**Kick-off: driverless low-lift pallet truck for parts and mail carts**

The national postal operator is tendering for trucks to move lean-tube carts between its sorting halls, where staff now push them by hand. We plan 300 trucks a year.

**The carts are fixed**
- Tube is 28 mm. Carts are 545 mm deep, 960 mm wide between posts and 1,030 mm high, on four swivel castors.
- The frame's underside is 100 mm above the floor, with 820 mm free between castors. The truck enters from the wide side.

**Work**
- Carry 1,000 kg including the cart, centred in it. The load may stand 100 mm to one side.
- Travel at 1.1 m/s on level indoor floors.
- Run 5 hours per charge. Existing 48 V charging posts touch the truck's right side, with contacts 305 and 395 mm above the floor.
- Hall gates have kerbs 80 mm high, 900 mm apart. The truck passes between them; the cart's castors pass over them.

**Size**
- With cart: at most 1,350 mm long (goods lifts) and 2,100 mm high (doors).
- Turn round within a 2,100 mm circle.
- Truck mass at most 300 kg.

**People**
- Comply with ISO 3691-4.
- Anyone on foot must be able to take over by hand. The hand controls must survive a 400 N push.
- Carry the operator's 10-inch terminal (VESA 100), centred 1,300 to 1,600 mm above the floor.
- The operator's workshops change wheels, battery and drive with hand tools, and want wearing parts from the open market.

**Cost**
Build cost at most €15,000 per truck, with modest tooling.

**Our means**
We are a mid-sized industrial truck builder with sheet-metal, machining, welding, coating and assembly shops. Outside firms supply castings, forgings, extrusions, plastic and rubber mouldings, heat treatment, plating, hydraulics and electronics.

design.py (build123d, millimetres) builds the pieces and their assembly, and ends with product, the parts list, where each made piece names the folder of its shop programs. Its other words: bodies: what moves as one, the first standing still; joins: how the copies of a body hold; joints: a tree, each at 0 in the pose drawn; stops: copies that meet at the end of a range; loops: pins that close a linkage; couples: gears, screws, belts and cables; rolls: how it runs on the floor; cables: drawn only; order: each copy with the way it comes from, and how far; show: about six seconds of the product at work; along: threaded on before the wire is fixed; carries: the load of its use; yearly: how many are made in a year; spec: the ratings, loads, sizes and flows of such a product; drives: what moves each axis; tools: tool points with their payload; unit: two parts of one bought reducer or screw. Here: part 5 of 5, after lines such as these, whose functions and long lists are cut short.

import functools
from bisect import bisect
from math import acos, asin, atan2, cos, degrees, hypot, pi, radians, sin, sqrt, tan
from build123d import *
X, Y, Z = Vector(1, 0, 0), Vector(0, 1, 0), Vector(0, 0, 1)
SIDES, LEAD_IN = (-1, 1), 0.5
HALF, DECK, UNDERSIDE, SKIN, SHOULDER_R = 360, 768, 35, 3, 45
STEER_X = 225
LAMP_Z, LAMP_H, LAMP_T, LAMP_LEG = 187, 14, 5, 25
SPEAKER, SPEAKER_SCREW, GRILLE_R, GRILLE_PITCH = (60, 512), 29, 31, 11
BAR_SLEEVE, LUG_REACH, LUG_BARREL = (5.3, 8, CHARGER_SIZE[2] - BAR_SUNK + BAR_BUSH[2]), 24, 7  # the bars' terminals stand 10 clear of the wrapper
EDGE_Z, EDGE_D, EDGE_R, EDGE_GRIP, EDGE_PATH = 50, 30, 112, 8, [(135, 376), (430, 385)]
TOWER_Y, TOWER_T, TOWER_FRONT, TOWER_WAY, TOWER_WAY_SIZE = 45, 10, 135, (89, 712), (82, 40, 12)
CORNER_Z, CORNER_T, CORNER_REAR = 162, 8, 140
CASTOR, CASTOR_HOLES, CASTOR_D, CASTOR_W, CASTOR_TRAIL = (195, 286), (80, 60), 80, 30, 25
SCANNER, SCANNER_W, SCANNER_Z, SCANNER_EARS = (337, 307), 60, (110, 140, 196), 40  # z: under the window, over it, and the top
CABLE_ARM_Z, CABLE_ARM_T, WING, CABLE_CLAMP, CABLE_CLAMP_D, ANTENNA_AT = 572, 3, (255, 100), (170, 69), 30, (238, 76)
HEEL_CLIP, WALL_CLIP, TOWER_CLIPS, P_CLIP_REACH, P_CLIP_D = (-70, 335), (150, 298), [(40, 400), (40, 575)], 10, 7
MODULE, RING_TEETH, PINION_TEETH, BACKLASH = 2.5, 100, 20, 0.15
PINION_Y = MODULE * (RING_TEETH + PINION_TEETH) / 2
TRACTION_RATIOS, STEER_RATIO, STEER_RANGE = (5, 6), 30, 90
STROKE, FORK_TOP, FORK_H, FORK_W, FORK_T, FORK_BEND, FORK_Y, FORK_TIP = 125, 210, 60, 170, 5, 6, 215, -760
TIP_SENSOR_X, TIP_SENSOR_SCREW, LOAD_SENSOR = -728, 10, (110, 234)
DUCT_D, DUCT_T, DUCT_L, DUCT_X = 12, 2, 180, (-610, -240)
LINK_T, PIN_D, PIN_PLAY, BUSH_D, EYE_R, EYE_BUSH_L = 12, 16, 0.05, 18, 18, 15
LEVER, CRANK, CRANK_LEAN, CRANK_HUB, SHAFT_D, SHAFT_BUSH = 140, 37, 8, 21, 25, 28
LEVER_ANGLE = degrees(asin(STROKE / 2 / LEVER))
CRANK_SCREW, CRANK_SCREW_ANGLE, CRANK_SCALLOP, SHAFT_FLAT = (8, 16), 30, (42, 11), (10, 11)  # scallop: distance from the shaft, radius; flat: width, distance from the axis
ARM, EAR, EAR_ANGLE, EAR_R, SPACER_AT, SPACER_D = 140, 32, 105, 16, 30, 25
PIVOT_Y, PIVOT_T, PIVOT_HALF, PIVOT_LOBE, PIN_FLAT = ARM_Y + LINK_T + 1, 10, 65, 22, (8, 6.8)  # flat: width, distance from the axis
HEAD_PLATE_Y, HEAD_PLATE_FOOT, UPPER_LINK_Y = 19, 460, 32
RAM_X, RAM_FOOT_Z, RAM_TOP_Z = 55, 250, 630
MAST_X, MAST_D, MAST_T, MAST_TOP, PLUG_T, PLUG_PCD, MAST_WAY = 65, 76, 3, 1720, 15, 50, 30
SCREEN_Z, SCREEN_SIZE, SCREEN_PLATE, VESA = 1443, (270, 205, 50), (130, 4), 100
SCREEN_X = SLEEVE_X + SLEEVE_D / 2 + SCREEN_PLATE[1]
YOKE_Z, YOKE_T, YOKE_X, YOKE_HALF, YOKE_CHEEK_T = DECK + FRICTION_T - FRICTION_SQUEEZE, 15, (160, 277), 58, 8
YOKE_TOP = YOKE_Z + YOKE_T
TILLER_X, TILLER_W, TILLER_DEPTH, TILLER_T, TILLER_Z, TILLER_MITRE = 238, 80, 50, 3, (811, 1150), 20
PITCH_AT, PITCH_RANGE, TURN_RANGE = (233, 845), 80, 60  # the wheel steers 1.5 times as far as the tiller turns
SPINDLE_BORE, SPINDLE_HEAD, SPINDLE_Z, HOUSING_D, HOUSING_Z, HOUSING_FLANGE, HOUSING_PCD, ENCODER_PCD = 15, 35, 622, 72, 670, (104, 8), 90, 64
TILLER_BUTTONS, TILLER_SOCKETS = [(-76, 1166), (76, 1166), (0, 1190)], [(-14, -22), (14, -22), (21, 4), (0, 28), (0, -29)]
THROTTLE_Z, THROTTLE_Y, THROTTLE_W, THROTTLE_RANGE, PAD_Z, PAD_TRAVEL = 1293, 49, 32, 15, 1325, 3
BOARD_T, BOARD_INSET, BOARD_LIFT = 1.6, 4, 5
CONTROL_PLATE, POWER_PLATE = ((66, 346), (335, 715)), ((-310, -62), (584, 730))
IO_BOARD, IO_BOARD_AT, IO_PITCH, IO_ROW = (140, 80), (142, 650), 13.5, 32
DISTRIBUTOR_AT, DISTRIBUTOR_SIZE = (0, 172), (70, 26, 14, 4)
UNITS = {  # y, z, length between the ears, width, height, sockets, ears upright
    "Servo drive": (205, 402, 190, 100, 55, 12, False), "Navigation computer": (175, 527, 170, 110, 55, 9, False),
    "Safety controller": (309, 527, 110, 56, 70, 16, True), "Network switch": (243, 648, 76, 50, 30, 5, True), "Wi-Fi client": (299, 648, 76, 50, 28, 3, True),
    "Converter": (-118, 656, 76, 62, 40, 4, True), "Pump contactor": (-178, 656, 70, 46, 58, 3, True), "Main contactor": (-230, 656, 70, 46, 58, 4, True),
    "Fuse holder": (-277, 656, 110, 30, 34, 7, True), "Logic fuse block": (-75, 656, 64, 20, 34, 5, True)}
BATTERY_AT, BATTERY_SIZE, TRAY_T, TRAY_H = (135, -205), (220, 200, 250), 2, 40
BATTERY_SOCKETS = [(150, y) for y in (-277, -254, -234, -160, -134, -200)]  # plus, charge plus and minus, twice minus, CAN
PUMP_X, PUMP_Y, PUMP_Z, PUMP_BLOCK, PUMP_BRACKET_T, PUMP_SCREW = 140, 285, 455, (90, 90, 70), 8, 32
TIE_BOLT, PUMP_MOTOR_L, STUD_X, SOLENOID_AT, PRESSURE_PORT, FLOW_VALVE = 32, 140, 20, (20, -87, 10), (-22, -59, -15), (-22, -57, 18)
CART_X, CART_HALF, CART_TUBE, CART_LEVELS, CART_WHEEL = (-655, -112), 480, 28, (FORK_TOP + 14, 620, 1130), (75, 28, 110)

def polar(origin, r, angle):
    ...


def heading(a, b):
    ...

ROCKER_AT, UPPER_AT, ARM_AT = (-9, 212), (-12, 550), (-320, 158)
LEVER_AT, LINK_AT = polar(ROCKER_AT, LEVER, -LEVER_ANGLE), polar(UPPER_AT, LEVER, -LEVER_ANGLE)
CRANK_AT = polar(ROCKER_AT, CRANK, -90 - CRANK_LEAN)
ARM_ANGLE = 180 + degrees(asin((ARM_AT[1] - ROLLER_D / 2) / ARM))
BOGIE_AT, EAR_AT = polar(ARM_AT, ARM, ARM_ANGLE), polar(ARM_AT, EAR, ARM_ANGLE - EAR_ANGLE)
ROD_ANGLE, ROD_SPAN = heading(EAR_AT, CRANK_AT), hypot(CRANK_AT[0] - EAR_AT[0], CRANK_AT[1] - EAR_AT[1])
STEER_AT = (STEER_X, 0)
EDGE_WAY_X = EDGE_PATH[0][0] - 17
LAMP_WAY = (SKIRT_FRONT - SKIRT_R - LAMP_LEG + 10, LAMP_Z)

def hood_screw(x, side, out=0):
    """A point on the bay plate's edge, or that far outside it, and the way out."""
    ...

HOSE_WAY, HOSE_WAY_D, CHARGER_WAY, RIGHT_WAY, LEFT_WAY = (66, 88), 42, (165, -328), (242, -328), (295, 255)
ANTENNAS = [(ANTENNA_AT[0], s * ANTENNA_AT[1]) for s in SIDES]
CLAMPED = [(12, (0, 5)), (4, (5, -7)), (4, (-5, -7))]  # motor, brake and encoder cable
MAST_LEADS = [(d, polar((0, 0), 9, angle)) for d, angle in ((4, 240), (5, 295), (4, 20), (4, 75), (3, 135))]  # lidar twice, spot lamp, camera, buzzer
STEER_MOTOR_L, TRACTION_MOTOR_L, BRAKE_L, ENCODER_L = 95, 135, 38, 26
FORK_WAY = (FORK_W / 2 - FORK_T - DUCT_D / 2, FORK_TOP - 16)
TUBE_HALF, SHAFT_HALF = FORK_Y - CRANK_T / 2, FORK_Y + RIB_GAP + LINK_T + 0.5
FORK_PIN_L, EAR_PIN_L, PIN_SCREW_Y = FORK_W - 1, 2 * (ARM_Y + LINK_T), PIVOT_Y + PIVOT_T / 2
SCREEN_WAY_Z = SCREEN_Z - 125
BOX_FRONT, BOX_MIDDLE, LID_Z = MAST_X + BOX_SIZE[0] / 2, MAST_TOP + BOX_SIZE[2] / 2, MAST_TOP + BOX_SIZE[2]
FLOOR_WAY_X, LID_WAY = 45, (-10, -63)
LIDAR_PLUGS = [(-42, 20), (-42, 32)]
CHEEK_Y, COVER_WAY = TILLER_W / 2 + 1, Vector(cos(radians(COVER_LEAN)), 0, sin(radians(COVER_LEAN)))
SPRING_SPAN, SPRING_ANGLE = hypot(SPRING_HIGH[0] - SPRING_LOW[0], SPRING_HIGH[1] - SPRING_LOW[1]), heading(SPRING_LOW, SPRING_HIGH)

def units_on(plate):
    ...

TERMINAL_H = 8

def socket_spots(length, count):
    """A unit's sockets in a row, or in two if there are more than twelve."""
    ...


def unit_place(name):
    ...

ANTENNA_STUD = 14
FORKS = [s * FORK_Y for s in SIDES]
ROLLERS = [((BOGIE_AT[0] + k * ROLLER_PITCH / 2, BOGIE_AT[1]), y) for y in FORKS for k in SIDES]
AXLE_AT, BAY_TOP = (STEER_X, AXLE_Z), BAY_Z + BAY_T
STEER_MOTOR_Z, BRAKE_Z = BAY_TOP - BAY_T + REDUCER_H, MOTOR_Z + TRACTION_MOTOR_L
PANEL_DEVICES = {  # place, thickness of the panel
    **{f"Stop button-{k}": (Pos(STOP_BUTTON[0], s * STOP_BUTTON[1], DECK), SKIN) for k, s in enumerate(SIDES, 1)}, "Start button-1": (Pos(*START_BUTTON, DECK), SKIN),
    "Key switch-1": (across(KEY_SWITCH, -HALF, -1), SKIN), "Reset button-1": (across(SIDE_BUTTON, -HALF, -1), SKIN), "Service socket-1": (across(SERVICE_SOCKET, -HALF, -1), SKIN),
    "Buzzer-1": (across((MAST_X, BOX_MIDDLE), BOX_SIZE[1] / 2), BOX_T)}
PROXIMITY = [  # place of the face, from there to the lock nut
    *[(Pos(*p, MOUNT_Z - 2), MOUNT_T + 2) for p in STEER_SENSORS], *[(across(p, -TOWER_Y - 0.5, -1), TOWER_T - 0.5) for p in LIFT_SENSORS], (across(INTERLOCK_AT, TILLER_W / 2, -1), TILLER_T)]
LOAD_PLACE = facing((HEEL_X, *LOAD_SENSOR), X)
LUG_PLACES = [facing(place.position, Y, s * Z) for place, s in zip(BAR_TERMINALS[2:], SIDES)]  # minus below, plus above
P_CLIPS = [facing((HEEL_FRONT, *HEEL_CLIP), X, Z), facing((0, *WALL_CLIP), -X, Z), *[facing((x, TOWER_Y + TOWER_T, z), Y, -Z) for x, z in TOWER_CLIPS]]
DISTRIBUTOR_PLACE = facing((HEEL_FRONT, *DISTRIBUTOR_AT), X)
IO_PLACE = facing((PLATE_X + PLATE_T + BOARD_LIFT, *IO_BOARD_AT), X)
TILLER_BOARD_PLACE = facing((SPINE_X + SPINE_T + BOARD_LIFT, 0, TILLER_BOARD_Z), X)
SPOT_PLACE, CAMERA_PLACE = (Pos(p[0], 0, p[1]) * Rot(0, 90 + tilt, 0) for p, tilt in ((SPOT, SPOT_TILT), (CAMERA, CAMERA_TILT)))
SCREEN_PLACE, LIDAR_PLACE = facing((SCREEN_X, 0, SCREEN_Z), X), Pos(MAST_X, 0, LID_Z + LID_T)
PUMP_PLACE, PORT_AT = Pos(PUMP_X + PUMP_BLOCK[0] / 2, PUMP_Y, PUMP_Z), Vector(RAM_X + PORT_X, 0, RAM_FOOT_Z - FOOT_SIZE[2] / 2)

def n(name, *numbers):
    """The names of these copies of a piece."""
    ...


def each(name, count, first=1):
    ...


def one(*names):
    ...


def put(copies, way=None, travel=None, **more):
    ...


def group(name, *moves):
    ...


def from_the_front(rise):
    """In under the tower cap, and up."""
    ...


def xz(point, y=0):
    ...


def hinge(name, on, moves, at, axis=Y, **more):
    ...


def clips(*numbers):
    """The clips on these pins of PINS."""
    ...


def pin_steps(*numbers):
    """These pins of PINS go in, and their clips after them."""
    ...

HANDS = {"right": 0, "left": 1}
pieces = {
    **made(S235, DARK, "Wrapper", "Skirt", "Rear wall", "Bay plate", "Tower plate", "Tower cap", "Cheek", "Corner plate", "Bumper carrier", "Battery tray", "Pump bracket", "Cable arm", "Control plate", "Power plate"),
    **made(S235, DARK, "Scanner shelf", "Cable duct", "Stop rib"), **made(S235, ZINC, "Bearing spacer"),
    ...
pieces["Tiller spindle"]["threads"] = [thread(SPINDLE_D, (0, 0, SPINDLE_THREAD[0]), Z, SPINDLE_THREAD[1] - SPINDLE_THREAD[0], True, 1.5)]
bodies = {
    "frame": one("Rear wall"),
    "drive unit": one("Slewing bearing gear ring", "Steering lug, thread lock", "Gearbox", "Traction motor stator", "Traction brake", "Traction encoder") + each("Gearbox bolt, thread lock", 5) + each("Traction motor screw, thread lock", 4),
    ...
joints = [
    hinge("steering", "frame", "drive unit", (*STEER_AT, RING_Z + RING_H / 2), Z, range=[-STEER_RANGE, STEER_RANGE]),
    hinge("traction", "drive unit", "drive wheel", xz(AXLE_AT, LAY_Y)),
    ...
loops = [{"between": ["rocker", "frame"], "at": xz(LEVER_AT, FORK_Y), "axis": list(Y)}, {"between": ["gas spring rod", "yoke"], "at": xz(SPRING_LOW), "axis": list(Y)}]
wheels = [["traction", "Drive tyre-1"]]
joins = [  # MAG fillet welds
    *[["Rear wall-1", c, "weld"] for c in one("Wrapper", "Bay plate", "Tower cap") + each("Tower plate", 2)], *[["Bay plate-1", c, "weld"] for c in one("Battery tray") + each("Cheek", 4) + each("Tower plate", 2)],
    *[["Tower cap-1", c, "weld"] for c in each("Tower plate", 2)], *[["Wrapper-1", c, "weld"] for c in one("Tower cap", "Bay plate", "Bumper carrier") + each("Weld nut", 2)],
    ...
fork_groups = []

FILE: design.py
for hand, i in HANDS.items():
    k, side, y, a, b = i + 1, SIDES[i], FORKS[i], 2 * i + 1, 2 * i + 2
    bodies |= {
        f"{hand} castor": n("Castor fork", k), f"{hand} castor wheel": n("Castor wheel", k), f"{hand} link": n("Upper link", k) + n("Link bush", a, b),
        f"{hand} rod": [f"{name}-{k}" for name in ("Rod eye", "Push rod", "Rod nut", "Clevis", "Clevis pin")] + n("Eye bush", a, b) + clips(2 + k),
        f"{hand} arm": [f"{name}-{k}" for name in ("Arm spacer", "Arm pin", "Ear pin")] + [c for name in ("Arm plate", "Arm bush", "Ear set screw, thread lock") for c in n(name, a, b)] + clips(k),
        f"{hand} bogie": [c for name in ("Bogie plate", "Bogie bush", "Roller axle") for c in n(name, a, b)] + each("Roller bearing inner", 4, 4 * i + 1) + each("Axle set screw, thread lock", 4, 4 * i + 1)}
    joints += [
        hinge(f"{hand} swivel", "frame", f"{hand} castor", (CASTOR[0], side * CASTOR[1], CORNER_Z - 25), Z),
        hinge(f"{hand} castor wheel", f"{hand} castor", f"{hand} castor wheel", (CASTOR[0] - CASTOR_TRAIL, side * CASTOR[1], CASTOR_D / 2)),
        hinge(f"{hand} link", "forks", f"{hand} link", xz(UPPER_AT, side * (UPPER_LINK_Y + LINK_T / 2))), hinge(f"{hand} rod", "rocker", f"{hand} rod", xz(CRANK_AT, y)),
        hinge(f"{hand} arm", "forks", f"{hand} arm", xz(ARM_AT, y)), hinge(f"{hand} bogie", f"{hand} arm", f"{hand} bogie", xz(BOGIE_AT, y), range=[-60, 0], holds_by="load")]  # the bogie rocks freely and the floor levels it; its range is what the lift uses
    loops += [{"between": [f"{hand} link", "frame"], "at": xz(LINK_AT, side * (UPPER_LINK_Y + LINK_T / 2)), "axis": list(Y)}, {"between": [f"{hand} rod", f"{hand} arm"], "at": xz(EAR_AT, y), "axis": list(Y)}]
    wheels.append([f"{hand} castor wheel", f"Castor wheel-{k}"])
    joins += [*[[f"Fork-{k}", c, "weld"] for c in n("Fork nose", k) + n("Pivot plate", a, b) + n("Cable duct", a, b)], *[[f"Arm spacer-{k}", c, "weld"] for c in n("Arm plate", a, b)],
              [f"Rod eye-{k}", f"Push rod-{k}", "weld"], [f"Bell crank-{k}", "Torque tube-1", "weld"]]
    for r in (a, b):
        bodies[f"roller {r}"] = n("Roller core", r) + n("Roller tread", r) + n("Roller bearing outer", 2 * r - 1, 2 * r)
        joints.append(hinge(f"roller {r}", f"{hand} bogie", f"roller {r}", xz(*ROLLERS[r - 1])))
        wheels.append([f"roller {r}", f"Roller tread-{r}"])
        joins += [[f"Roller core-{r}", c, "press"] for c in n("Roller bearing outer", 2 * r - 1, 2 * r)]
        fork_groups.append(group(f"roller {r}", put([f"Roller core-{r}", f"Roller tread-{r}"]), put(f"Roller axle-{r}", Y, 100),
                                 *[put([f"Roller bearing {ring}-{j}" for ring in ("inner", "outer")], s * Y, 30) for j, s in zip((2 * r - 1, 2 * r), SIDES)]))
    along_rod = Vector(*xz(polar((0, 0), 1, ROD_ANGLE)))
    fork_groups += [
        *[group(f"bogie plate {j}", put(f"Bogie plate-{j}"), put(f"Bogie bush-{j}", Y, 14)) for j in (a, b)],
        group(f"{hand} bogie", put(f"@bogie plate {a}"), put(f"@roller {a}", Y, 20), put(f"@roller {b}", Y, 20), put(f"@bogie plate {b}", Y, 14),
              *[put(n("Axle set screw, thread lock", j, j + 2), s * X, 12) for j, s in enumerate(SIDES, 4 * i + 1)]),
        group(f"{hand} rod", put(f"Rod eye-{k}"), put(f"Push rod-{k}", along_rod, 10), put(f"Eye bush-{a}", -Y, 17), put(f"Eye bush-{b}", Y, 17), put(f"Rod nut-{k}", along_rod, 35), put(f"Clevis-{k}", along_rod, 25)),
        group(f"{hand} arm", put(f"Arm plate-{a}"), put(f"Arm spacer-{k}", Y, 10), put(f"Arm plate-{b}", Y, 10), put(f"Arm bush-{a}", -Y, 14), put(f"Arm bush-{b}", Y, 14),
              put(f"@{hand} bogie", -Z, 80), put(f"@{hand} rod", Z, 50), *pin_steps(k), put(f"Ear pin-{k}", side * Y, EAR_PIN_L + 5), put(n("Ear set screw, thread lock", a, b), xz(polar((0, 0), 1, ARM_ANGLE - EAR_ANGLE)), 12)),
        group(f"{hand} link", put(f"Upper link-{k}"), put(n("Link bush", a, b), Y, 14)),
        group(f"{hand} fork", put(f"Fork-{k}"), put(f"Fork nose-{k}", -Z, 40), put(n("Pivot plate", a, b), -Z, 75), put(n("Cable duct", a, b), -Z, 60))]

spring_axis, crank_screw_axis = (Vector(*xz(polar((0, 0), 1, angle))) for angle in (SPRING_ANGLE, CRANK_SCREW_ANGLE - LEVER_ANGLE))
order = [
    # the drive frame's weldment
    put("Rear wall-1"), put(each("Tower plate", 2), X, 20), put("Tower cap-1", Z, 20), put("Bay plate-1", X, 140), put(each("Cheek", 4), -Z, 20), put("Battery tray-1", Z, 20),
    put("Corner plate-1", -Y, 20), put("Corner plate-2", Y, 20), put("Wrapper-1", Z, 740), put(each("Weld nut", 2), -Y, 10), put("Skirt-1", X, 200), put(each("Scanner shelf", 2), -Z, 80), put("Bumper carrier-1", X, 270),
    put("Hose grommet-1", Z, 15), put("Plate grommet-2", Y, 10), put(["Plate grommet-3", "Wall grommet-2"], -Y, 10),
    put(each("Bay grommet", 3), Z, 15), put("Tower grommet-1", -Y, 15), put("Tower grommet-2", Y, 15),
    *[step for name in ("P-clip", "P-clip screw, thread lock") for step in (put(n(name, 2), -X, 12), put(n(name, 3, 4), path=[[0, 15, 0], [380, 0, 0]]))],
    # under the skirt
    *[put([f"Castor {part}-{k}" for part in ("plate", "fork", "wheel")], -Z, 140) for k in (1, 2)], put(each("Castor screw, thread lock", 8), -Z, 20),
    *[put([f"Safety scanner-{k}", f"Scanner window-{k}"], path=[[0, 0, 112], [120, 0, 0]]) for k in (1, 2)], put(each("Scanner screw, nylon patch", 4), Z, 15),
    # the tiller
    group("spindle housing", put("Spindle housing-1"), put(one("Spindle bearing inner", "Spindle bearing outer"), -Z, 18), put("Bearing spacer-1", Z, 75), put(["Spindle bearing inner-2", "Spindle bearing outer-2"], Z, 18)),
    put("@spindle housing", path=from_the_front(20)), *[put(c, path=from_the_front(96)) for c in each("Housing screw, thread lock", 4)], put("Friction washer-1", Z, 10),
    group("yoke", put("Yoke base-1"), put("Tiller spindle-1", -Z, 20), put(each("Spring lug", 2), Z, 10), put(each("Yoke cheek", 2), Z, 10), put(each("Tiller stop", 2), Z, 40), put("Turn stop-1", -Z, 20)),
    put("@yoke", Z, 150), put("Spindle nut, thread lock-1", path=from_the_front(50)), put(one("Tiller encoder", "Tiller encoder hub"), path=from_the_front(50)),
    *[put(c, path=from_the_front(65)) for c in each("Encoder screw", 2)], put("Hub set screw, thread lock-1", X, 10),
    group("tiller arm", put("Tiller arm-1"), put(each("Stop rib", 2), -Z, 85), put("Tiller hub-1", Y, 85), put("Head spine-1", Z, 70), put("Tiller bush-1", -Y, 14), put("Tiller bush-2", Y, 14),
          put("Interlock switch-1", Y, 36), put("Switch nut-5", path=[[0, -34, 0], [45, 0, 0]]),
          put(one("Gas spring", "Gas spring rod"), -spring_axis, 300), put(each("Spring spacer", 2), Z, 65), put("Upper spring pin-1", Y, 85)),
    put("@tiller arm", Z, 90), put("Tiller buffer-1", -X, 40), *pin_steps(11, 12), put("Lower spring pin-1", Y, 65),
    put("Tiller cover-1", Z, 545), put("Cover screw, nylon patch-1", -Y, 15), put("Cover screw, nylon patch-2", Y, 15), put(each("Cover front screw, nylon patch", 4), COVER_WAY, 12),
    put(each("Board spacer", 4, 5), X, 10), put("Tiller board-1", X, 10), put(each("Board screw", 4, 5), X, 12),
    put(one("Throttle module", "Throttle shaft", "Reversing plunger"), X, 10), put(each("Module screw, nylon patch", 2), -X, 12),
    group("rear shell", put("Rear shell-1"), put(each("Tiller button", 3), -X, 15), put(each("Button nut", 3), X, 12)), put("@rear shell", -X, 40), put(each("Shell fixing, nylon patch", 4), -X, 20), put("Front shell-1", X, 40), put(each("Shell screw", 6), X, 60),
    put("Right throttle-1", -Y, 35), put("Left throttle-1", Y, 35), put("Throttle screw, nylon patch-1", -Y, 12), put("Throttle screw, nylon patch-2", Y, 12), put("Reversing pad-1", Z, 25),
    # the mast
    group("screen", put("Screen sleeve-1"), put("Screen plate-1", X, 10), put(one("Touchscreen", "Touchscreen frame", "Touchscreen glass"), X, 10), put(each("Screen screw", 4), -X, 15)),
    group("head box", put("Head box-1"), put("Head floor-1", -Z, 10), put("Plate grommet-1", Z, 10), put("Buzzer-1", Y, 35), put("Panel nut-7", -Y, 30)),
    group("lidar", put("Head lid-1"), put(one("Navigation lidar", "Lidar window"), Z, 10), put(each("Lidar screw, thread lock", 4), -Z, 15)),
    group("mast", put("Mast-1"), put("Mast plug-1", -Z, 20), put("Mast plug-2", Z, 20), put("@screen", Z, 385), put(each("Sleeve screw, thread lock", 2), -X, 10), put("Wall grommet-1", X, 10), put("@head box", Z, 10), put(each("Head screw, thread lock", 4), Z, 70), put("Mast cable clamp-1", Z, 65),
          put("Sensor bracket-1", X, 10), put(each("Bracket screw, thread lock", 2), X, 10), put(one("Spot lamp", "Spot lens"), X, 70), put("3D camera-1", X, 50), put(n("Tilt screw, thread lock", 1, 3), -Y, 15), put(n("Tilt screw, thread lock", 2, 4), Y, 15),
          put("@lidar", Z, 10), put(each("Lid screw", 2), Z, 62)),
    put("@mast", Z, 10), put(each("Mast screw, thread lock", 4), -Z, 28),
    # the ram and the fork frame
    group("gland", put("Ram gland-1"), put("Rod wiper-1", Z, 12)), group("piston", put("Piston rod-1"), put("Piston seal-1", -Z, 16), put("Guide band-1", in_place="wound")),
    group("ram", put("Ram foot-1"), put("Ram barrel-1", Z, 10), put("@piston", Z, 75), put("@gland", Z, 230), put("Port fitting-1", -Z, 12)), put("@ram", -Z, 430), *pin_steps(9),
    *fork_groups,
    group("rocker", put("Bell crank-1"), put("Torque tube-1", Y, 10), put("Bell crank-2", Y, 10), put(n("Crank bush", 1, 2), -Y, 22), put(n("Crank bush", 3, 4), Y, 22)),
    group("fork frame", put("Heel plate-1"), put("@right fork", -X, 10), put("@left fork", -X, 10), put(each("Heel rib", 4), X, 10), put(each("Head plate", 2), X, 10),
          put(n("Shaft bush", 1, 3), -Y, 14), put(n("Shaft bush", 2, 4), Y, 14), put(each("Tip sensor", 2), -Z, 40), put(each("Tip screw, thread lock", 4), Z, 15), put("Load sensor-1", X, 20), put("Switch nut-6", X, 28), put(each("Heel grommet", 2), X, 20),
          put(one("Sensor distributor", "P-clip"), X, 10), put(each("Distributor screw", 2) + one("P-clip screw, thread lock"), X, 15), *[put(f"@{hand} arm", path=[[-12, 0, 0], [0, 0, -80]]) for hand in HANDS],
          put("Fork pin-1", -Y, FORK_W), put("Fork pin-2", Y, FORK_W), put(each("Pin set screw, thread lock", 4), -Z, 18), put("@rocker", X, 70), put("Rocker shaft-1", Y, 2 * SHAFT_HALF + 5), put(each("Crank set screw, thread lock", 2), crank_screw_axis, 30),
          *[put(f"{name}-{k}", s * Y, 20) for k, s in enumerate(SIDES, 1) for name in ("Shaft washer", "Shaft screw, thread lock")], *pin_steps(3, 4), put("@right link", -Y, 10), put("@left link", Y, 10), *pin_steps(7)),
    put("@fork frame", -X, 150), *pin_steps(5, 6, 10), put("Ram pin-1", path=[[0, 110, 0], [400, 0, 0]]), put(clips(8), X, 20),
    put(n("Proximity switch", 3, 4), -Y, 15), put(n("Switch nut", 3, 4), -Y, 28),
    # the electrics
    *[put([f"Stop button-{k}", f"Stop mushroom-{k}"], Z, 35) for k in (1, 2)], put("Start button-1", Z, 35), put(each("Panel nut", 3), -Z, 30),
    put(one("Key switch", "Reset button", "Service socket"), -Y, 35), put(each("Panel nut", 3, 4), Y, 30), put("Speaker-1", Y, 10), put(each("Speaker screw, thread lock", 2), -Y, 12),
    group("charging block", put("Charging block-1"), put(each("Charging bar", 2), -Y, 16), *[put(each(name, 2), Y, 32) for name in ("Bar screw sleeve", "Insulating bush", "Bar washer", "Bar screw, thread lock")]),
    put("@charging block", -Y, 25), *[put(each(name, 2), -Y, 25) for name in ("Charger washer", "Charger screw, thread lock")],
    *[put(each(name, 2, first), Y, 32) for name, first in (("Bar screw sleeve", 3), ("Insulating bush", 3), ("Ring lug", 1), ("Bar washer", 3), ("Bar screw, thread lock", 3))],
    *[group(name, put(f"{name}-1"), *[put(one(unit), X, 10) for unit in units_on(plate)], put(each("Unit screw", 2 * len(units_on(plate)), first), X, 10), *board)
      for name, plate, first, board in (("Control plate", CONTROL_PLATE, 1, [put(each("Board spacer", 4), X, 10), put("IO board-1", X, 10), put(each("Board screw", 4), X, 12)]), ("Power plate", POWER_PLATE, 11, []))],
    put(each("Plate spacer", 8), X, 380), put("@Control plate", X, 380), put("@Power plate", X, 380), put(each("Plate screw, thread lock", 8), X, 380),
    group("cable arm", put("Cable arm-1"), put("Cable clamp-1", Z, 12), put(each("Antenna", 2), Z, 18), put(each("Antenna nut", 2), -Z, 12)),
    put("@cable arm", X, 270), put(each("Cable arm screw, thread lock", 2), X, 270),
    # the drive and steering unit
    group("slewing ring", put(one("Slewing bearing inner ring", "Slewing bearing gear ring")), put("Steering lug, thread lock-1", Z, 18)),
    group("drive unit", put("Mounting plate-1"), put(each("Mounting dowel", 2), Z, 12), put(each("Stop block", 2), -Z, 10), put(each("Stop block screw, thread lock", 4), -Z, 22), put(one("Steering reducer", "Reducer output", "Reducer input"), Z, 60), put(each("Reducer screw, thread lock", 4), -Z, 28),
          put(one("Steering motor stator", "Steering motor rotor", "Steering encoder"), Z, 35), put(each("Steering motor screw, thread lock", 4), Z, 22),
          put("@slewing ring", -Z, 50), put(each("Inner ring screw, thread lock", 6), Z, 32), put("Pinion-1", -Z, 45), put("Pinion washer-1", -Z, 10), put("Pinion screw, thread lock-1", -Z, 15),
          put(one("Gearbox", "Gearbox input", "Gearbox layshaft", "Gearbox output"), -Z, 45), put(each("Gearbox bolt, thread lock", 5), -Z, 28),
          put(one("Traction motor stator", "Traction motor rotor", "Traction brake", "Traction encoder"), Z, 65), put(each("Traction motor screw, thread lock", 4), Z, 22), put(one("Wheel hub", "Drive tyre"), -Y, 30), put(each("Wheel bolt, thread lock", 4), -Y, 50),
          put(each("Proximity switch", 2), Z, 20), put(each("Switch nut", 2), Z, 22)),
    put("@drive unit", -Z, 480), put(each("Mounting bolt, thread lock", 6), -Z, 28),
    put(each("Antistatic strap", 2), -Z, 160), put("Strap screw, thread lock-1", Y, 20), put("Strap screw, thread lock-2", -Y, 20),
    # the power pack and the battery
    group("power pack", put(one("Pump and valve block", "Pump motor", "Oil tank")), put(each("Tie bolt", 2), Z, 155)),
    put("Pump bracket-1", X, 290), put(each("Pump foot screw, thread lock", 2), path=[[0, 0, 200], [300, 0, 0]]), put("@power pack", X, 260), put(each("Pump screw, thread lock", 2), X, 260),
    put("Battery-1", X, 260), put(each("Battery screw, thread lock", 2), Z, 18),
    # the covers
    put("Data plate-1", -Y, 10), *[put(f"Corner lamp-{k}", (X + s * Y).normalized(), 15) for k, s in enumerate(SIDES, 1)], put("Safety edge-1", X, 320),
    put("Hood-1", X, 280), *[put(each(name, 2, first), hood_screw(0, s)[1], 15) for first, s in zip((1, 3), SIDES) for name in ("Hood screw sleeve", "Hood screw, nylon patch")],
    put(one("Cart") + each("Cart wheel", 4), Z, 120),
]

# ---------------------------------------------------------------- Cables

IO_SOCKETS = [((k - 4) * IO_PITCH, s * IO_ROW) for s in SIDES[::-1] for k in range(9)]


def socket(name, k):
    length, _, height, count = UNITS[name][2:6]
    return (unit_place(name) * Pos(*socket_spots(length, count)[k], height + TERMINAL_H)).position


def io(k):
    return (IO_PLACE * Pos(*IO_SOCKETS[k], BOARD_T + 1)).position


def tiller_socket(k):
    return (TILLER_BOARD_PLACE * Pos(*TILLER_SOCKETS[k], BOARD_T + 1)).position


def behind(device, reach):
    """The way out of a panel device's terminals."""
    return [(PANEL_DEVICES[device][0] * Pos(0, 0, -32 - z)).position for z in (0, reach)]


def into(end, x):
    """The last two corners of a cable that is plugged in from the front."""
    return [(x, end.Y, end.Z), end]


def out_of(start, x):
    return into(start, x)[::-1]


def over(x, z, end):
    """Across through the tower's cable way, then down to a socket."""
    return [(x, -TOWER_Y - 30, z), (x, end.Y, z), *into(end, x)]


def down_the_mast(k, top, z):
    x, y = MAST_LEADS[k][1]
    return [(MAST_X + x, y, top), (MAST_X + x, y, z)]


def cable(d, finish, *way, bend=0):
    """A cable with rounded corners; a body's name among them starts a run on that body, after a free span."""
    runs, through = [["frame"]], []
    for item in way:
        if isinstance(item, str):
            runs.append([item])
        else:
            runs[-1].append(Vector(item))
    for body, *points in [run for run in runs if run[1:]]:
        legs = [b - a for a, b in zip(points, points[1:])]
        turns = [0, *[tan(radians(a.get_angle(b)) / 2) for a, b in zip(legs, legs[1:])], 0]
        room = [0.98 * leg.length / max(a + b, 0.01) for leg, a, b in zip(legs, turns, turns[1:])]
        stations = [(points[0], legs[0].normalized())]
        for k in range(1, len(legs)):
            reach = min(max(5 * d, bend), room[k - 1], room[k]) * turns[k]
            stations += [(points[k] + leg.normalized() * s * reach, leg.normalized()) for leg, s in zip(legs[k - 1:], SIDES) if reach > 0.5]
        stations.append((points[-1], legs[-1].normalized()))
        through += [[body, [round(c, 2) for c in point], [round(c, 4) for c in direction]] for point, direction in stations]
    return {"d": d, "finish": finish, "through": through}


def patch(d, finish, start, end, x):
    return cable(d, finish, *out_of(start, x), *into(end, x))


RED, CABLE, GREY, ORANGE, GREEN = "red rubber", "black rubber", "grey rubber", "orange rubber", "green rubber"
drive, computer, safety, switch, wifi, converter, pump_contactor, contactor, fuse, logic_fuse = (functools.partial(socket, name) for name in UNITS)
battery = [Vector(*p, BAY_TOP + TRAY_T + BATTERY_SIZE[2] + TERMINAL_H) for p in BATTERY_SOCKETS]
studs = [(PUMP_PLACE * Pos(s * STUD_X, 0, PUMP_BLOCK[2] / 2 + PUMP_MOTOR_L + 12)).position for s in SIDES]
solenoid, pressure_port, thermal_switch = ((PUMP_PLACE * Pos(*p)).position for p in (SOLENOID_AT, PRESSURE_PORT, (0, -42, PUMP_BLOCK[2] / 2 + PUMP_MOTOR_L - 7)))
*proximity, interlock, load_sensor = [(place * Pos(0, 0, 34)).position for place in [*[place for place, _ in PROXIMITY], LOAD_PLACE]]
lidar = [(LIDAR_PLACE * Pos(x + 5.5, LID_WAY[1], z)).position for x, z in LIDAR_PLUGS]
lamp_back, camera_back = ([(place * Pos(0, y, -z)).position for z in span] for place, y, span in ((SPOT_PLACE, 0, (24, 58)), (CAMERA_PLACE, 22, (17, 33))))
distributor = [(DISTRIBUTOR_PLACE * Pos(*p, DISTRIBUTOR_SIZE[2] + TERMINAL_H)).position for p in socket_spots(DISTRIBUTOR_SIZE[0], DISTRIBUTOR_SIZE[3])]
lugs = [(place * Pos(LUG_REACH, 0, LUG_BARREL / 2)).position for place in LUG_PLACES]
heel_clip, wall_clip, *tower_clips = [(place * Pos(0, 0, P_CLIP_D / 2)).position for place in P_CLIPS]
antennas = [Vector(*p, CABLE_ARM_Z + CABLE_ARM_T - ANTENNA_STUD) for p in ANTENNAS]


def up_the_left(lane, z):
    """From the skirt's corner up through the bay plate, along it, and up a riser to this height."""
    (x, y), low, back = polar(LEFT_WAY, 4.5, 120 * lane), BAY_TOP + 30 + 6 * lane, 214 + 7 * lane
    return [(x, y, 250), (x, y, low), (260, back, low), (147, back, low), (147, back, z)]


def up_the_right(lane, x, z):
    """From the skirt's corner up beside the battery, which slides out past it, and on toward the tower's cable way."""
    rise, y = RIGHT_WAY[0] + 4 * lane, RIGHT_WAY[1]
    return [(rise, y, 260), (rise, y, 380), (rise - 42, y, 640), (rise - 60, y + 30, z), (x, -200, z)]


def round_the_motor(k, plug, r, rise, top):
    """From a plug on the drive unit, a turn and three quarters round the motor, and up through the clamp.

    The coil lies loose, and opens or closes by a quarter turn as the wheel steers
    """
    (x, y), (dx, dy) = CABLE_CLAMP, CLAMPED[k][1]
    at = lambda u, v, eighths: (STEER_X + u, v, plug[2] + (rise - plug[2]) * eighths / 14)
    coil = [plug, at(plug[0] - STEER_X, -r, 0), at(r, -r, 3), at(r, r, 5), at(-r, r, 7), at(-r, -r, 9), at(0, -r, 10)]
    return ["drive unit", *coil, "frame", at(0, r, 14), (x + dx, y + dy, rise), (x + dx, y + dy, top)]


def down_the_spindle(k, z):
    """From the tiller's foot through the hollow spindle, where a cable only twists, and out below it."""
    x, y = polar(STEER_AT, 3.5, 60 - 120 * k)
    return ["yoke", (x, y, YOKE_TOP + 2), (x, y, YOKE_Z), "frame", (x, y, SPINDLE_Z), (x, y, z), (200 + 6 * k, 110 + 6 * k, z)]


def from_the_scanner(side):
    x, y = polar(SCANNER, 18, 225)
    return [(x, side * y, z) for z in (SCANNER_Z[2], SCANNER_Z[2] + 22)]


def from_the_lamp(side):
    return [(LAMP_WAY[0], side * HALF, LAMP_Z), (LAMP_WAY[0], side * 325, LAMP_Z)]


def from_the_tip(side, end):
    """Through the ducts on the fork's wall, behind the pivot plate between them, and through the heel plate."""
    way, wall, z = side * (FORK_Y - FORK_WAY[0]), side * (FORK_Y - PIVOT_Y - PIVOT_T - 3.5), FORK_WAY[1]
    behind_the_plate = [(DUCT_X[0] + DUCT_L + 5, way, z), *[(ARM_AT[0] + s * (PIVOT_HALF + 5), wall, z) for s in SIDES], (DUCT_X[1] + 15, way, z)]
    return [(TIP_SENSOR_X + 18, side * FORK_Y, z), (-695, side * FORK_Y, z), (-642, way, z), *behind_the_plate, (12, way, z), *into(end, 12)]

# Rails. 48 V: battery, 23 Ah, through the 80 A fuse and the main contactor to the servo drive (50 A peak), and on through a 30 A fuse and
#   the pump contactor to the pump motor (22 A), on 10 mm2. The charging bars reach the battery's switched port through a 30 A fuse, on 6 mm2.
#   Through the 10 A fuse and the key switch, on 1.5 mm2: the converter, and the drive's key input, which keeps its logic and both
#   encoders alive and precharges its link before the main contactor closes.
# 24 V: converter, 10 A, through a 3 A fuse each to the IO board (2 A), the computer, the safety controller and the network switch,
#   which feeds camera and Wi-Fi client. 5 V: the servo drive, for its encoders, and the IO board, for its gates. 3.3 V: a regulator on each board.
# The servo drive runs the traction motor (19 A, 44 A peak, on 4 x 4 mm2), its brake and encoder, and the steering motor and its encoder.
# The safety controller reads both stop buttons, the safety edge, both scanners, the tiller's interlock, the reversing pad's NC contact,
#   the reset button, and speed and steering angle from the drive. By these it picks the scanners' fields; with the tiller pulled down it
#   takes a manual field that leaves the operator's place free. It allows 1.1 m/s hood first, and 0.3 m/s forks first or near a wall.
#   On its own, the truck backs up only where the computer's map shows a marked cart bay or goods-lift entrance.
#   A warning field slows the truck. A stop field, the interlock or the reversing pad ramps the motor down; safe torque off and the brake
#   follow at standstill. Only the stop buttons and the edge also open the main contactor and the lowering solenoid's lead.
# The IO board switches the pump contactor, the lowering solenoid, the spot lamp, the buzzer and the corner lamps, and reads the start button,
#   the pump motor's thermal switch, the steering and lift limit switches and, through the distributor, the load and fork tip sensors.
#   It starts a lift only if the load sensor sees the cart.
# The tiller board reads throttle, buttons and the pad's NO contact. It, the tiller encoder, the IO board, the drive, the safety controller
#   and the battery are on the computer's CAN.
# The leads of the 48 V rail, heavy and light, are single cores; every other cable has several, and carries its own return.
cables = [
    # 48 V
    cable(7, RED, battery[0], *into(fuse(0), battery[0].X)), patch(7, RED, fuse(4), contactor(3), 112), patch(7, RED, contactor(0), fuse(5), 136), patch(7, RED, fuse(6), pump_contactor(0), 146),
    cable(7, RED, *out_of(contactor(1), 172), (172, drive(0).Y, 662), (124, drive(0).Y, 662), *into(drive(0), 124)),
    cable(7, RED, *out_of(pump_contactor(1), 152), (152, 190, 672), studs[0] + Z * 30, studs[0]),
    cable(7, CABLE, battery[4], battery[4] + Z * 54, (144, 66, 646), (110, drive(1).Y, 646), *into(drive(1), 110)),
    cable(7, CABLE, *out_of(drive(2), 126), (126, drive(2).Y, 545), (175, 152, 596), (205, 200, 680), studs[1] + Z * 36, studs[1]),
    cable(4, RED, *out_of(fuse(3), 76), (76, -311, 656), (30, -309, 649), (30, 32 - HALF, 649)),
    cable(4, RED, (24, 32 - HALF, 640), (24, -306, 640), (45, -302, 592), (45, -160, 592), (86, -140, 592), *into(converter(1), 86)),
    cable(4, CABLE, battery[3], battery[3] + Z * 26, *into(converter(0), 110)),
    cable(4, RED, *out_of(converter(2), 106), (106, converter(2).Y, 719), (106, 215, 719), (106, 215, 464), (106, drive(11).Y, 464), *into(drive(11), 106)),
    cable(6, RED, lugs[1], lugs[1] + Z * 40, (122, -325, 560), (122, -325, fuse(2).Z), *into(fuse(2), 122)), cable(6, RED, *out_of(fuse(1), 90), battery[1] + Z * 43, battery[1]),
    cable(6, CABLE, lugs[0], lugs[0] - Z * 30, (*CHARGER_WAY, lugs[0].Z - 30), (*CHARGER_WAY, 440), (172, -318, 624), (172, -262, 624), battery[2] + Z * 40, battery[2]),
    # 24 V
    patch(4, RED, converter(3), logic_fuse(0), 98),
    *[cable(4, GREY, *out_of(logic_fuse(k), x), *over(x, z, end)) for k, x, z, end in ((4, 80, 711, io(3)), (3, 85, 704, switch(4)), (2, 98, 702, computer(0)), (1, 112, 702, safety(7)))],
    # the drives
    cable(12, ORANGE, *round_the_motor(0, (STEER_X - 47, -13, BRAKE_Z - 11), 74, 519, 632), (138, drive(3).Y, 632), *into(drive(3), 138), bend=74),
    *[cable(4, finish, *round_the_motor(k - 3, (x, -7, z), 52, rise, top), (214, 78, top), (222, drive(k).Y, top), (lane, drive(k).Y, top), *into(drive(k), lane), bend=52)
      for finish, x, z, rise, top, k, lane in ((CABLE, STEER_X - 44, BRAKE_Z + 27, 505, 626, 4, 132), (GREEN, STEER_X - 33, BRAKE_Z + BRAKE_L + 13, 513, 620, 5, 128))],
    *[cable(d, finish, (x, PINION_Y, z), (x + 4 * d, PINION_Y, z), (x + 4 * d, PINION_Y, top), (240, 205, top), (lane, drive(k).Y, top), *into(drive(k), lane))
      for d, finish, x, z, top, k, lane in ((6, ORANGE, STEER_X + 44, STEER_MOTOR_Z + STEER_MOTOR_L - 11, 554, 6, 116), (4, GREEN, STEER_X + 38, STEER_MOTOR_Z + STEER_MOTOR_L + 13, 544, 7, 104))],
    patch(4, GREY, drive(8), computer(8), 96),
    cable(4, GREY, *out_of(contactor(2), 124), (124, contactor(2).Y, 712), *over(124, 712, safety(9))),
    cable(4, GREY, *out_of(pump_contactor(2), 104), (104, pump_contactor(2).Y, 710), *over(104, 710, io(4))),
    cable(3, GREY, thermal_switch, thermal_switch - Y * 18, *into(io(8), 94)),
    cable(4, GREY, solenoid, solenoid - Y * 22, (122, 190, safety(2).Z), *into(safety(2), 116)), patch(4, GREY, safety(3), io(15), 110),
    cable(10, CABLE, PORT_AT - Z * 24, (PORT_AT.X, 0, 118), (74, 88, 118), (74, 88, pressure_port.Z), (pressure_port.X, 170, pressure_port.Z), pressure_port),  # no cable but the pressure hose, thermoplastic SAE 100R7 DN5, 210 bar, least bend radius 30
    # the safety circuit
    patch(4, GREY, drive(9), safety(0), 114), patch(5, GREEN, drive(10), safety(1), 122), patch(4, GREY, safety(4), computer(7), 110),
    cable(4, GREY, *behind("Stop button-1", 16), (119, -200, 720), *over(119, 720, safety(12))), cable(4, GREY, *behind("Stop button-2", 24), (108, safety(15).Y, 690), *into(safety(15), 108)),
    cable(4, GREY, *behind("Reset button-1", 18), (111, -305, 725), *over(111, 725, safety(14))),
    cable(5, CABLE, *from_the_scanner(-1), *up_the_right(1, 115, 711), *over(115, 711, safety(13))),
    cable(5, CABLE, *from_the_scanner(1), *up_the_left(1, safety(11).Z), (128, 255, safety(11).Z), *into(safety(11), 128)),
    cable(4, CABLE, (*EDGE_PATH[0], EDGE_Z), (EDGE_WAY_X, EDGE_PATH[0][1], EDGE_Z), (EDGE_WAY_X, 335, EDGE_Z), (112, 320, 200), (270, 250, 200), *up_the_left(2, safety(10).Z), (128, 255, safety(10).Z), *into(safety(10), 128)),
    cable(3, CABLE, "tiller", interlock, interlock - Y * 24, (252, -21, 868), (252, -21, 848), *down_the_spindle(2, 592), (128, 236, 592), *into(safety(5), 107)),
    cable(3, CABLE, "tiller", (249, -10, THROTTLE_Z - 18), (249, -10, 1250), (256, -21, 1110), (256, -21, 848), *down_the_spindle(1, 598), (128, 230, 598), *into(safety(6), 104)),
    # lamps, buttons and limit switches
    cable(3, GREY, *from_the_lamp(-1), *up_the_right(-1, 90, 699), *over(90, 699, io(16))), cable(3, GREY, *from_the_lamp(1), *up_the_left(0, io(17).Z), *into(io(17), 90)),
    cable(3, GREY, *behind("Start button-1", 16), (88, -200, 720), *over(88, 720, io(1))),
    cable(3, CABLE, proximity[0], (proximity[0].X, proximity[0].Y, 380), (156, 108, 420), (156, 108, 590), *into(io(12), 90)),
    cable(3, CABLE, proximity[1], proximity[1] + Z * 34, (322, -40, 363), (322, 102, 363), (178, 108, 363), (178, 108, 585), *into(io(13), 96)),
    *[cable(3, CABLE, end, end - Y * 13, (x, end.Y - 13, z), (x, 66, z), (108, 76, z), *into(io(k), 86)) for end, x, z, k in ((proximity[2], 141, 566, 9), (proximity[3], 146, 560, 11))],
    # the forks
    cable(3, CABLE, "forks", *from_the_tip(-1, distributor[1])), cable(3, CABLE, "forks", *from_the_tip(1, distributor[3])),
    cable(3, CABLE, "forks", load_sensor, load_sensor + X * 31, (18, 80, 195), *into(distributor[2], 18)),
    cable(5, CABLE, "forks", *out_of(distributor[0], 8), (8, heel_clip.Y, 172), (heel_clip.X, heel_clip.Y, 172), heel_clip + Z * 45, heel_clip + (12, 40, 45),
          "frame", wall_clip + Z * 12, wall_clip - Z * 53, (52, wall_clip.Y, 245), (55, 84, 270), (55, 84, 345), tower_clips[0] - Z * 20, tower_clips[1] + Z * 26, (62, 84, 606), *into(io(10), 50)),
    # the mast
    cable(4, CABLE, lidar[0], lidar[0] + X * 20, (48, LID_WAY[1], 1750), *down_the_mast(0, 1750, 712), (56, io(5).Y, 712), *into(io(5), 54)),
    cable(5, CABLE, lidar[1], lidar[1] + X * 34, (63, LID_WAY[1], 1756), *down_the_mast(1, 1756, 726), (74, switch(3).Y, 726), *into(switch(3), 72)),
    cable(4, CABLE, *lamp_back, (146, 0, 1818), (140, 0, 1702), (MAST_X + FLOOR_WAY_X, 0, 1702), (MAST_X + FLOOR_WAY_X, 0, 1746), *down_the_mast(2, 1746, 708), (62, io(6).Y, 708), *into(io(6), 62)),
    cable(4, CABLE, *camera_back, (144, 4, 1752), (110, 4, 1752), *down_the_mast(3, 1752, 716), (90, switch(2).Y, 716), *into(switch(2), 90)),
    cable(3, GREY, *behind("Buzzer-1", 20), *down_the_mast(4, BOX_MIDDLE, 722), (58, io(7).Y, 722), *into(io(7), 58)),
    cable(5, CABLE, (SCREEN_X + 24, 0, SCREEN_Z - SCREEN_SIZE[1] / 2 + 2), (SCREEN_X + 24, 0, SCREEN_WAY_Z), (MAST_X, 0, SCREEN_WAY_Z), (MAST_X, 0, 702), (68, 75, 702), (100, computer(1).Y, 660), *into(computer(1), 100)),
    # the tiller
    cable(5, CABLE, "tiller", *out_of(tiller_socket(4), 250), (251, 21, 1110), (252, 21, 848), *down_the_spindle(0, 590), (135, 104, 610), *into(io(0), 110)),
    cable(4, CABLE, (STEER_X, 28, 652), (STEER_X, 48, 652), (150, io(2).Y, io(2).Z), io(2)),
    *[cable(2, GREY, "tiller", (TILLER_X - 2, s * 68, TILLER_BUTTONS[0][1]), (TILLER_X, s * 46, 1172), *into(tiller_socket(k), 243)) for k, s in enumerate(SIDES)],
    cable(2, GREY, "tiller", (205, 8, TILLER_BUTTONS[2][1]), (205, 38, TILLER_BUTTONS[2][1]), (243, 38, 1204), *into(tiller_socket(2), 243)),
    cable(3, GREY, "tiller", (243, 0, THROTTLE_Z - 18), *into(tiller_socket(3), 243)),
    # data
    patch(4, GREY, computer(5), io(14), 100), patch(5, GREEN, computer(6), switch(0), 100), patch(5, GREEN, switch(1), wifi(0), 82),
    cable(3, GREY, battery[5], battery[5] + Z * 26, (128, -150, 610), (101, -140, 715), *over(101, 715, computer(4))),
    cable(3, CABLE, antennas[1], antennas[1] - Z * 20, antennas[1] + (0, 34, -20), (238, 110, 688), (130, 250, 688), *into(wifi(1), 100)),
    cable(3, CABLE, antennas[0], antennas[0] - Z * 16, (268, -40, 547), (268, 108, 547), (246, 116, 694), (130, 256, 694), *into(wifi(2), 94)),
    cable(4, GREY, *behind("Service socket-1", 18), (98, -310, 640), (98, -298, 724), *over(98, 724, computer(2))),
    cable(3, GREY, (SPEAKER[0], SKIN + 26 - HALF, SPEAKER[1]), (SPEAKER[0], -316, SPEAKER[1]), (56, -318, 712), (94, -250, 712), *over(94, 712, computer(3))),
]


def lift_pose(lever):
    """With the rocker's lever at this angle: the piston's travel, and the bogies' turn that keeps them level."""
    shift = polar(polar((0, 0), LEVER, -LEVER_ANGLE), -LEVER, -lever)
    crank = polar(ROCKER_AT, CRANK, LEVER_ANGLE - lever - 90 - CRANK_LEAN)
    span = hypot(crank[0] - ARM_AT[0], crank[1] - ARM_AT[1])
    ear = heading(ARM_AT, crank) + degrees(acos((span ** 2 + EAR ** 2 - ROD_SPAN ** 2) / (2 * span * EAR)))
    ram = RAM_TOP_Z - RAM_FOOT_Z
    return {"lift": round(hypot(shift[0], ram + shift[1]) - ram, 1), **{f"{hand} bogie": round(ear + EAR_ANGLE - ARM_ANGLE, 1) for hand in HANDS}}


LIFT_POSES = [lift_pose(LEVER_ANGLE - 7.5 * k) for k in range(7)]
product = {
    "name": "Driverless low-lift pallet truck (AGV robot) with cart",
    "yearly": 300,
    "pieces": pieces,
    "bodies": bodies,
    "joins": joins,
    "joints": joints,
    "loops": loops,
    "couples": [
        {"follows": "pinion", "drive": "steering", "ratio": -RING_TEETH / PINION_TEETH, "between": ["Pinion-1", "Slewing bearing gear ring-1"]},
        {"follows": "steering rotor", "drive": "pinion", "ratio": STEER_RATIO, "between": ["Reducer input-1", "Reducer output-1"], "unit": True},
        {"follows": "layshaft", "drive": "traction", "ratio": TRACTION_RATIOS[1], "between": ["Gearbox layshaft-1", "Gearbox output-1"], "unit": True},
        {"follows": "traction rotor", "drive": "layshaft", "ratio": -TRACTION_RATIOS[0], "between": ["Gearbox input-1", "Gearbox layshaft-1"], "unit": True}],
    "stops": [{"joint": "tiller pitch", "at": at, "between": ["Tiller arm-1", "Tiller stop-1"]} for at in (0, PITCH_RANGE)] + [{"joint": "lift", "at": -STROKE, "between": ["Piston rod-1", "Ram foot-1"]}]
    + [{"joint": "tiller turn", "at": s * TURN_RANGE, "between": ["Turn stop-1", "Tower cap-1"]} for s in SIDES],
    "drives": [
        {"joint": "traction", "by": ["Traction motor stator-1", "Traction motor rotor-1"], "rated": 65, "peak": 150, "speed": 600, "brake": True},
        {"joint": "steering", "by": ["Steering motor stator-1", "Steering motor rotor-1"], "rated": 75, "peak": 170, "speed": 120, "brake": False},
        {"joint": "lift", "by": ["Ram barrel-1", "Piston rod-1"], "rated": 12700, "peak": 15900, "speed": 20, "brake": True}],  # 80 and 100 bar; the brake is the check valve, and only weight lowers the ram
    "tools": [{"on": "Fork-1", "at": [sum(CART_X) / 2, 0, FORK_TOP], "payload_kg": 1000}],
    "carries": [{"on": each("Fork", 2), "newtons": 10000}],
    "rolls": {"along": [1, 0, 0], "wheels": wheels, "driven_by": "traction"},
    "cables": cables,
    "order": order,
    "show": [
        {"move": {"traction": 300}, "seconds": 1.2},
        *[{"move": pose, "seconds": 0.2, "steady": True} for pose in LIFT_POSES[1:]],
        {"move": {"steering": 70, "tiller pitch": 50}, "seconds": 0.8},
        {"move": {"steering": -60, "tiller turn": -40}, "seconds": 0.8},
        {"move": {"steering": 0, "tiller turn": 0}, "seconds": 0.4},
        {"move": {"tiller pitch": 0}, "seconds": 0.4},
        *[{"move": pose, "seconds": 0.2, "steady": True} for pose in LIFT_POSES[-2::-1]],
        {"move": {"traction": 0}, "seconds": 1.2}],
    "spec": {"grams": 272000, "size": [1205, 1010, 1870], "volts": 48, "watts": 220, "run_hours": 5, "mates": [["Screen plate-1", "VESA 100"], ["Ram foot-1", "G1/4"]],
             "loads": [{"in": "Ram barrel-1", "bar": 100}, {"joint": "tiller pitch", "newtons": 400}, {"joint": "tiller turn", "newtons": 400}]},
}
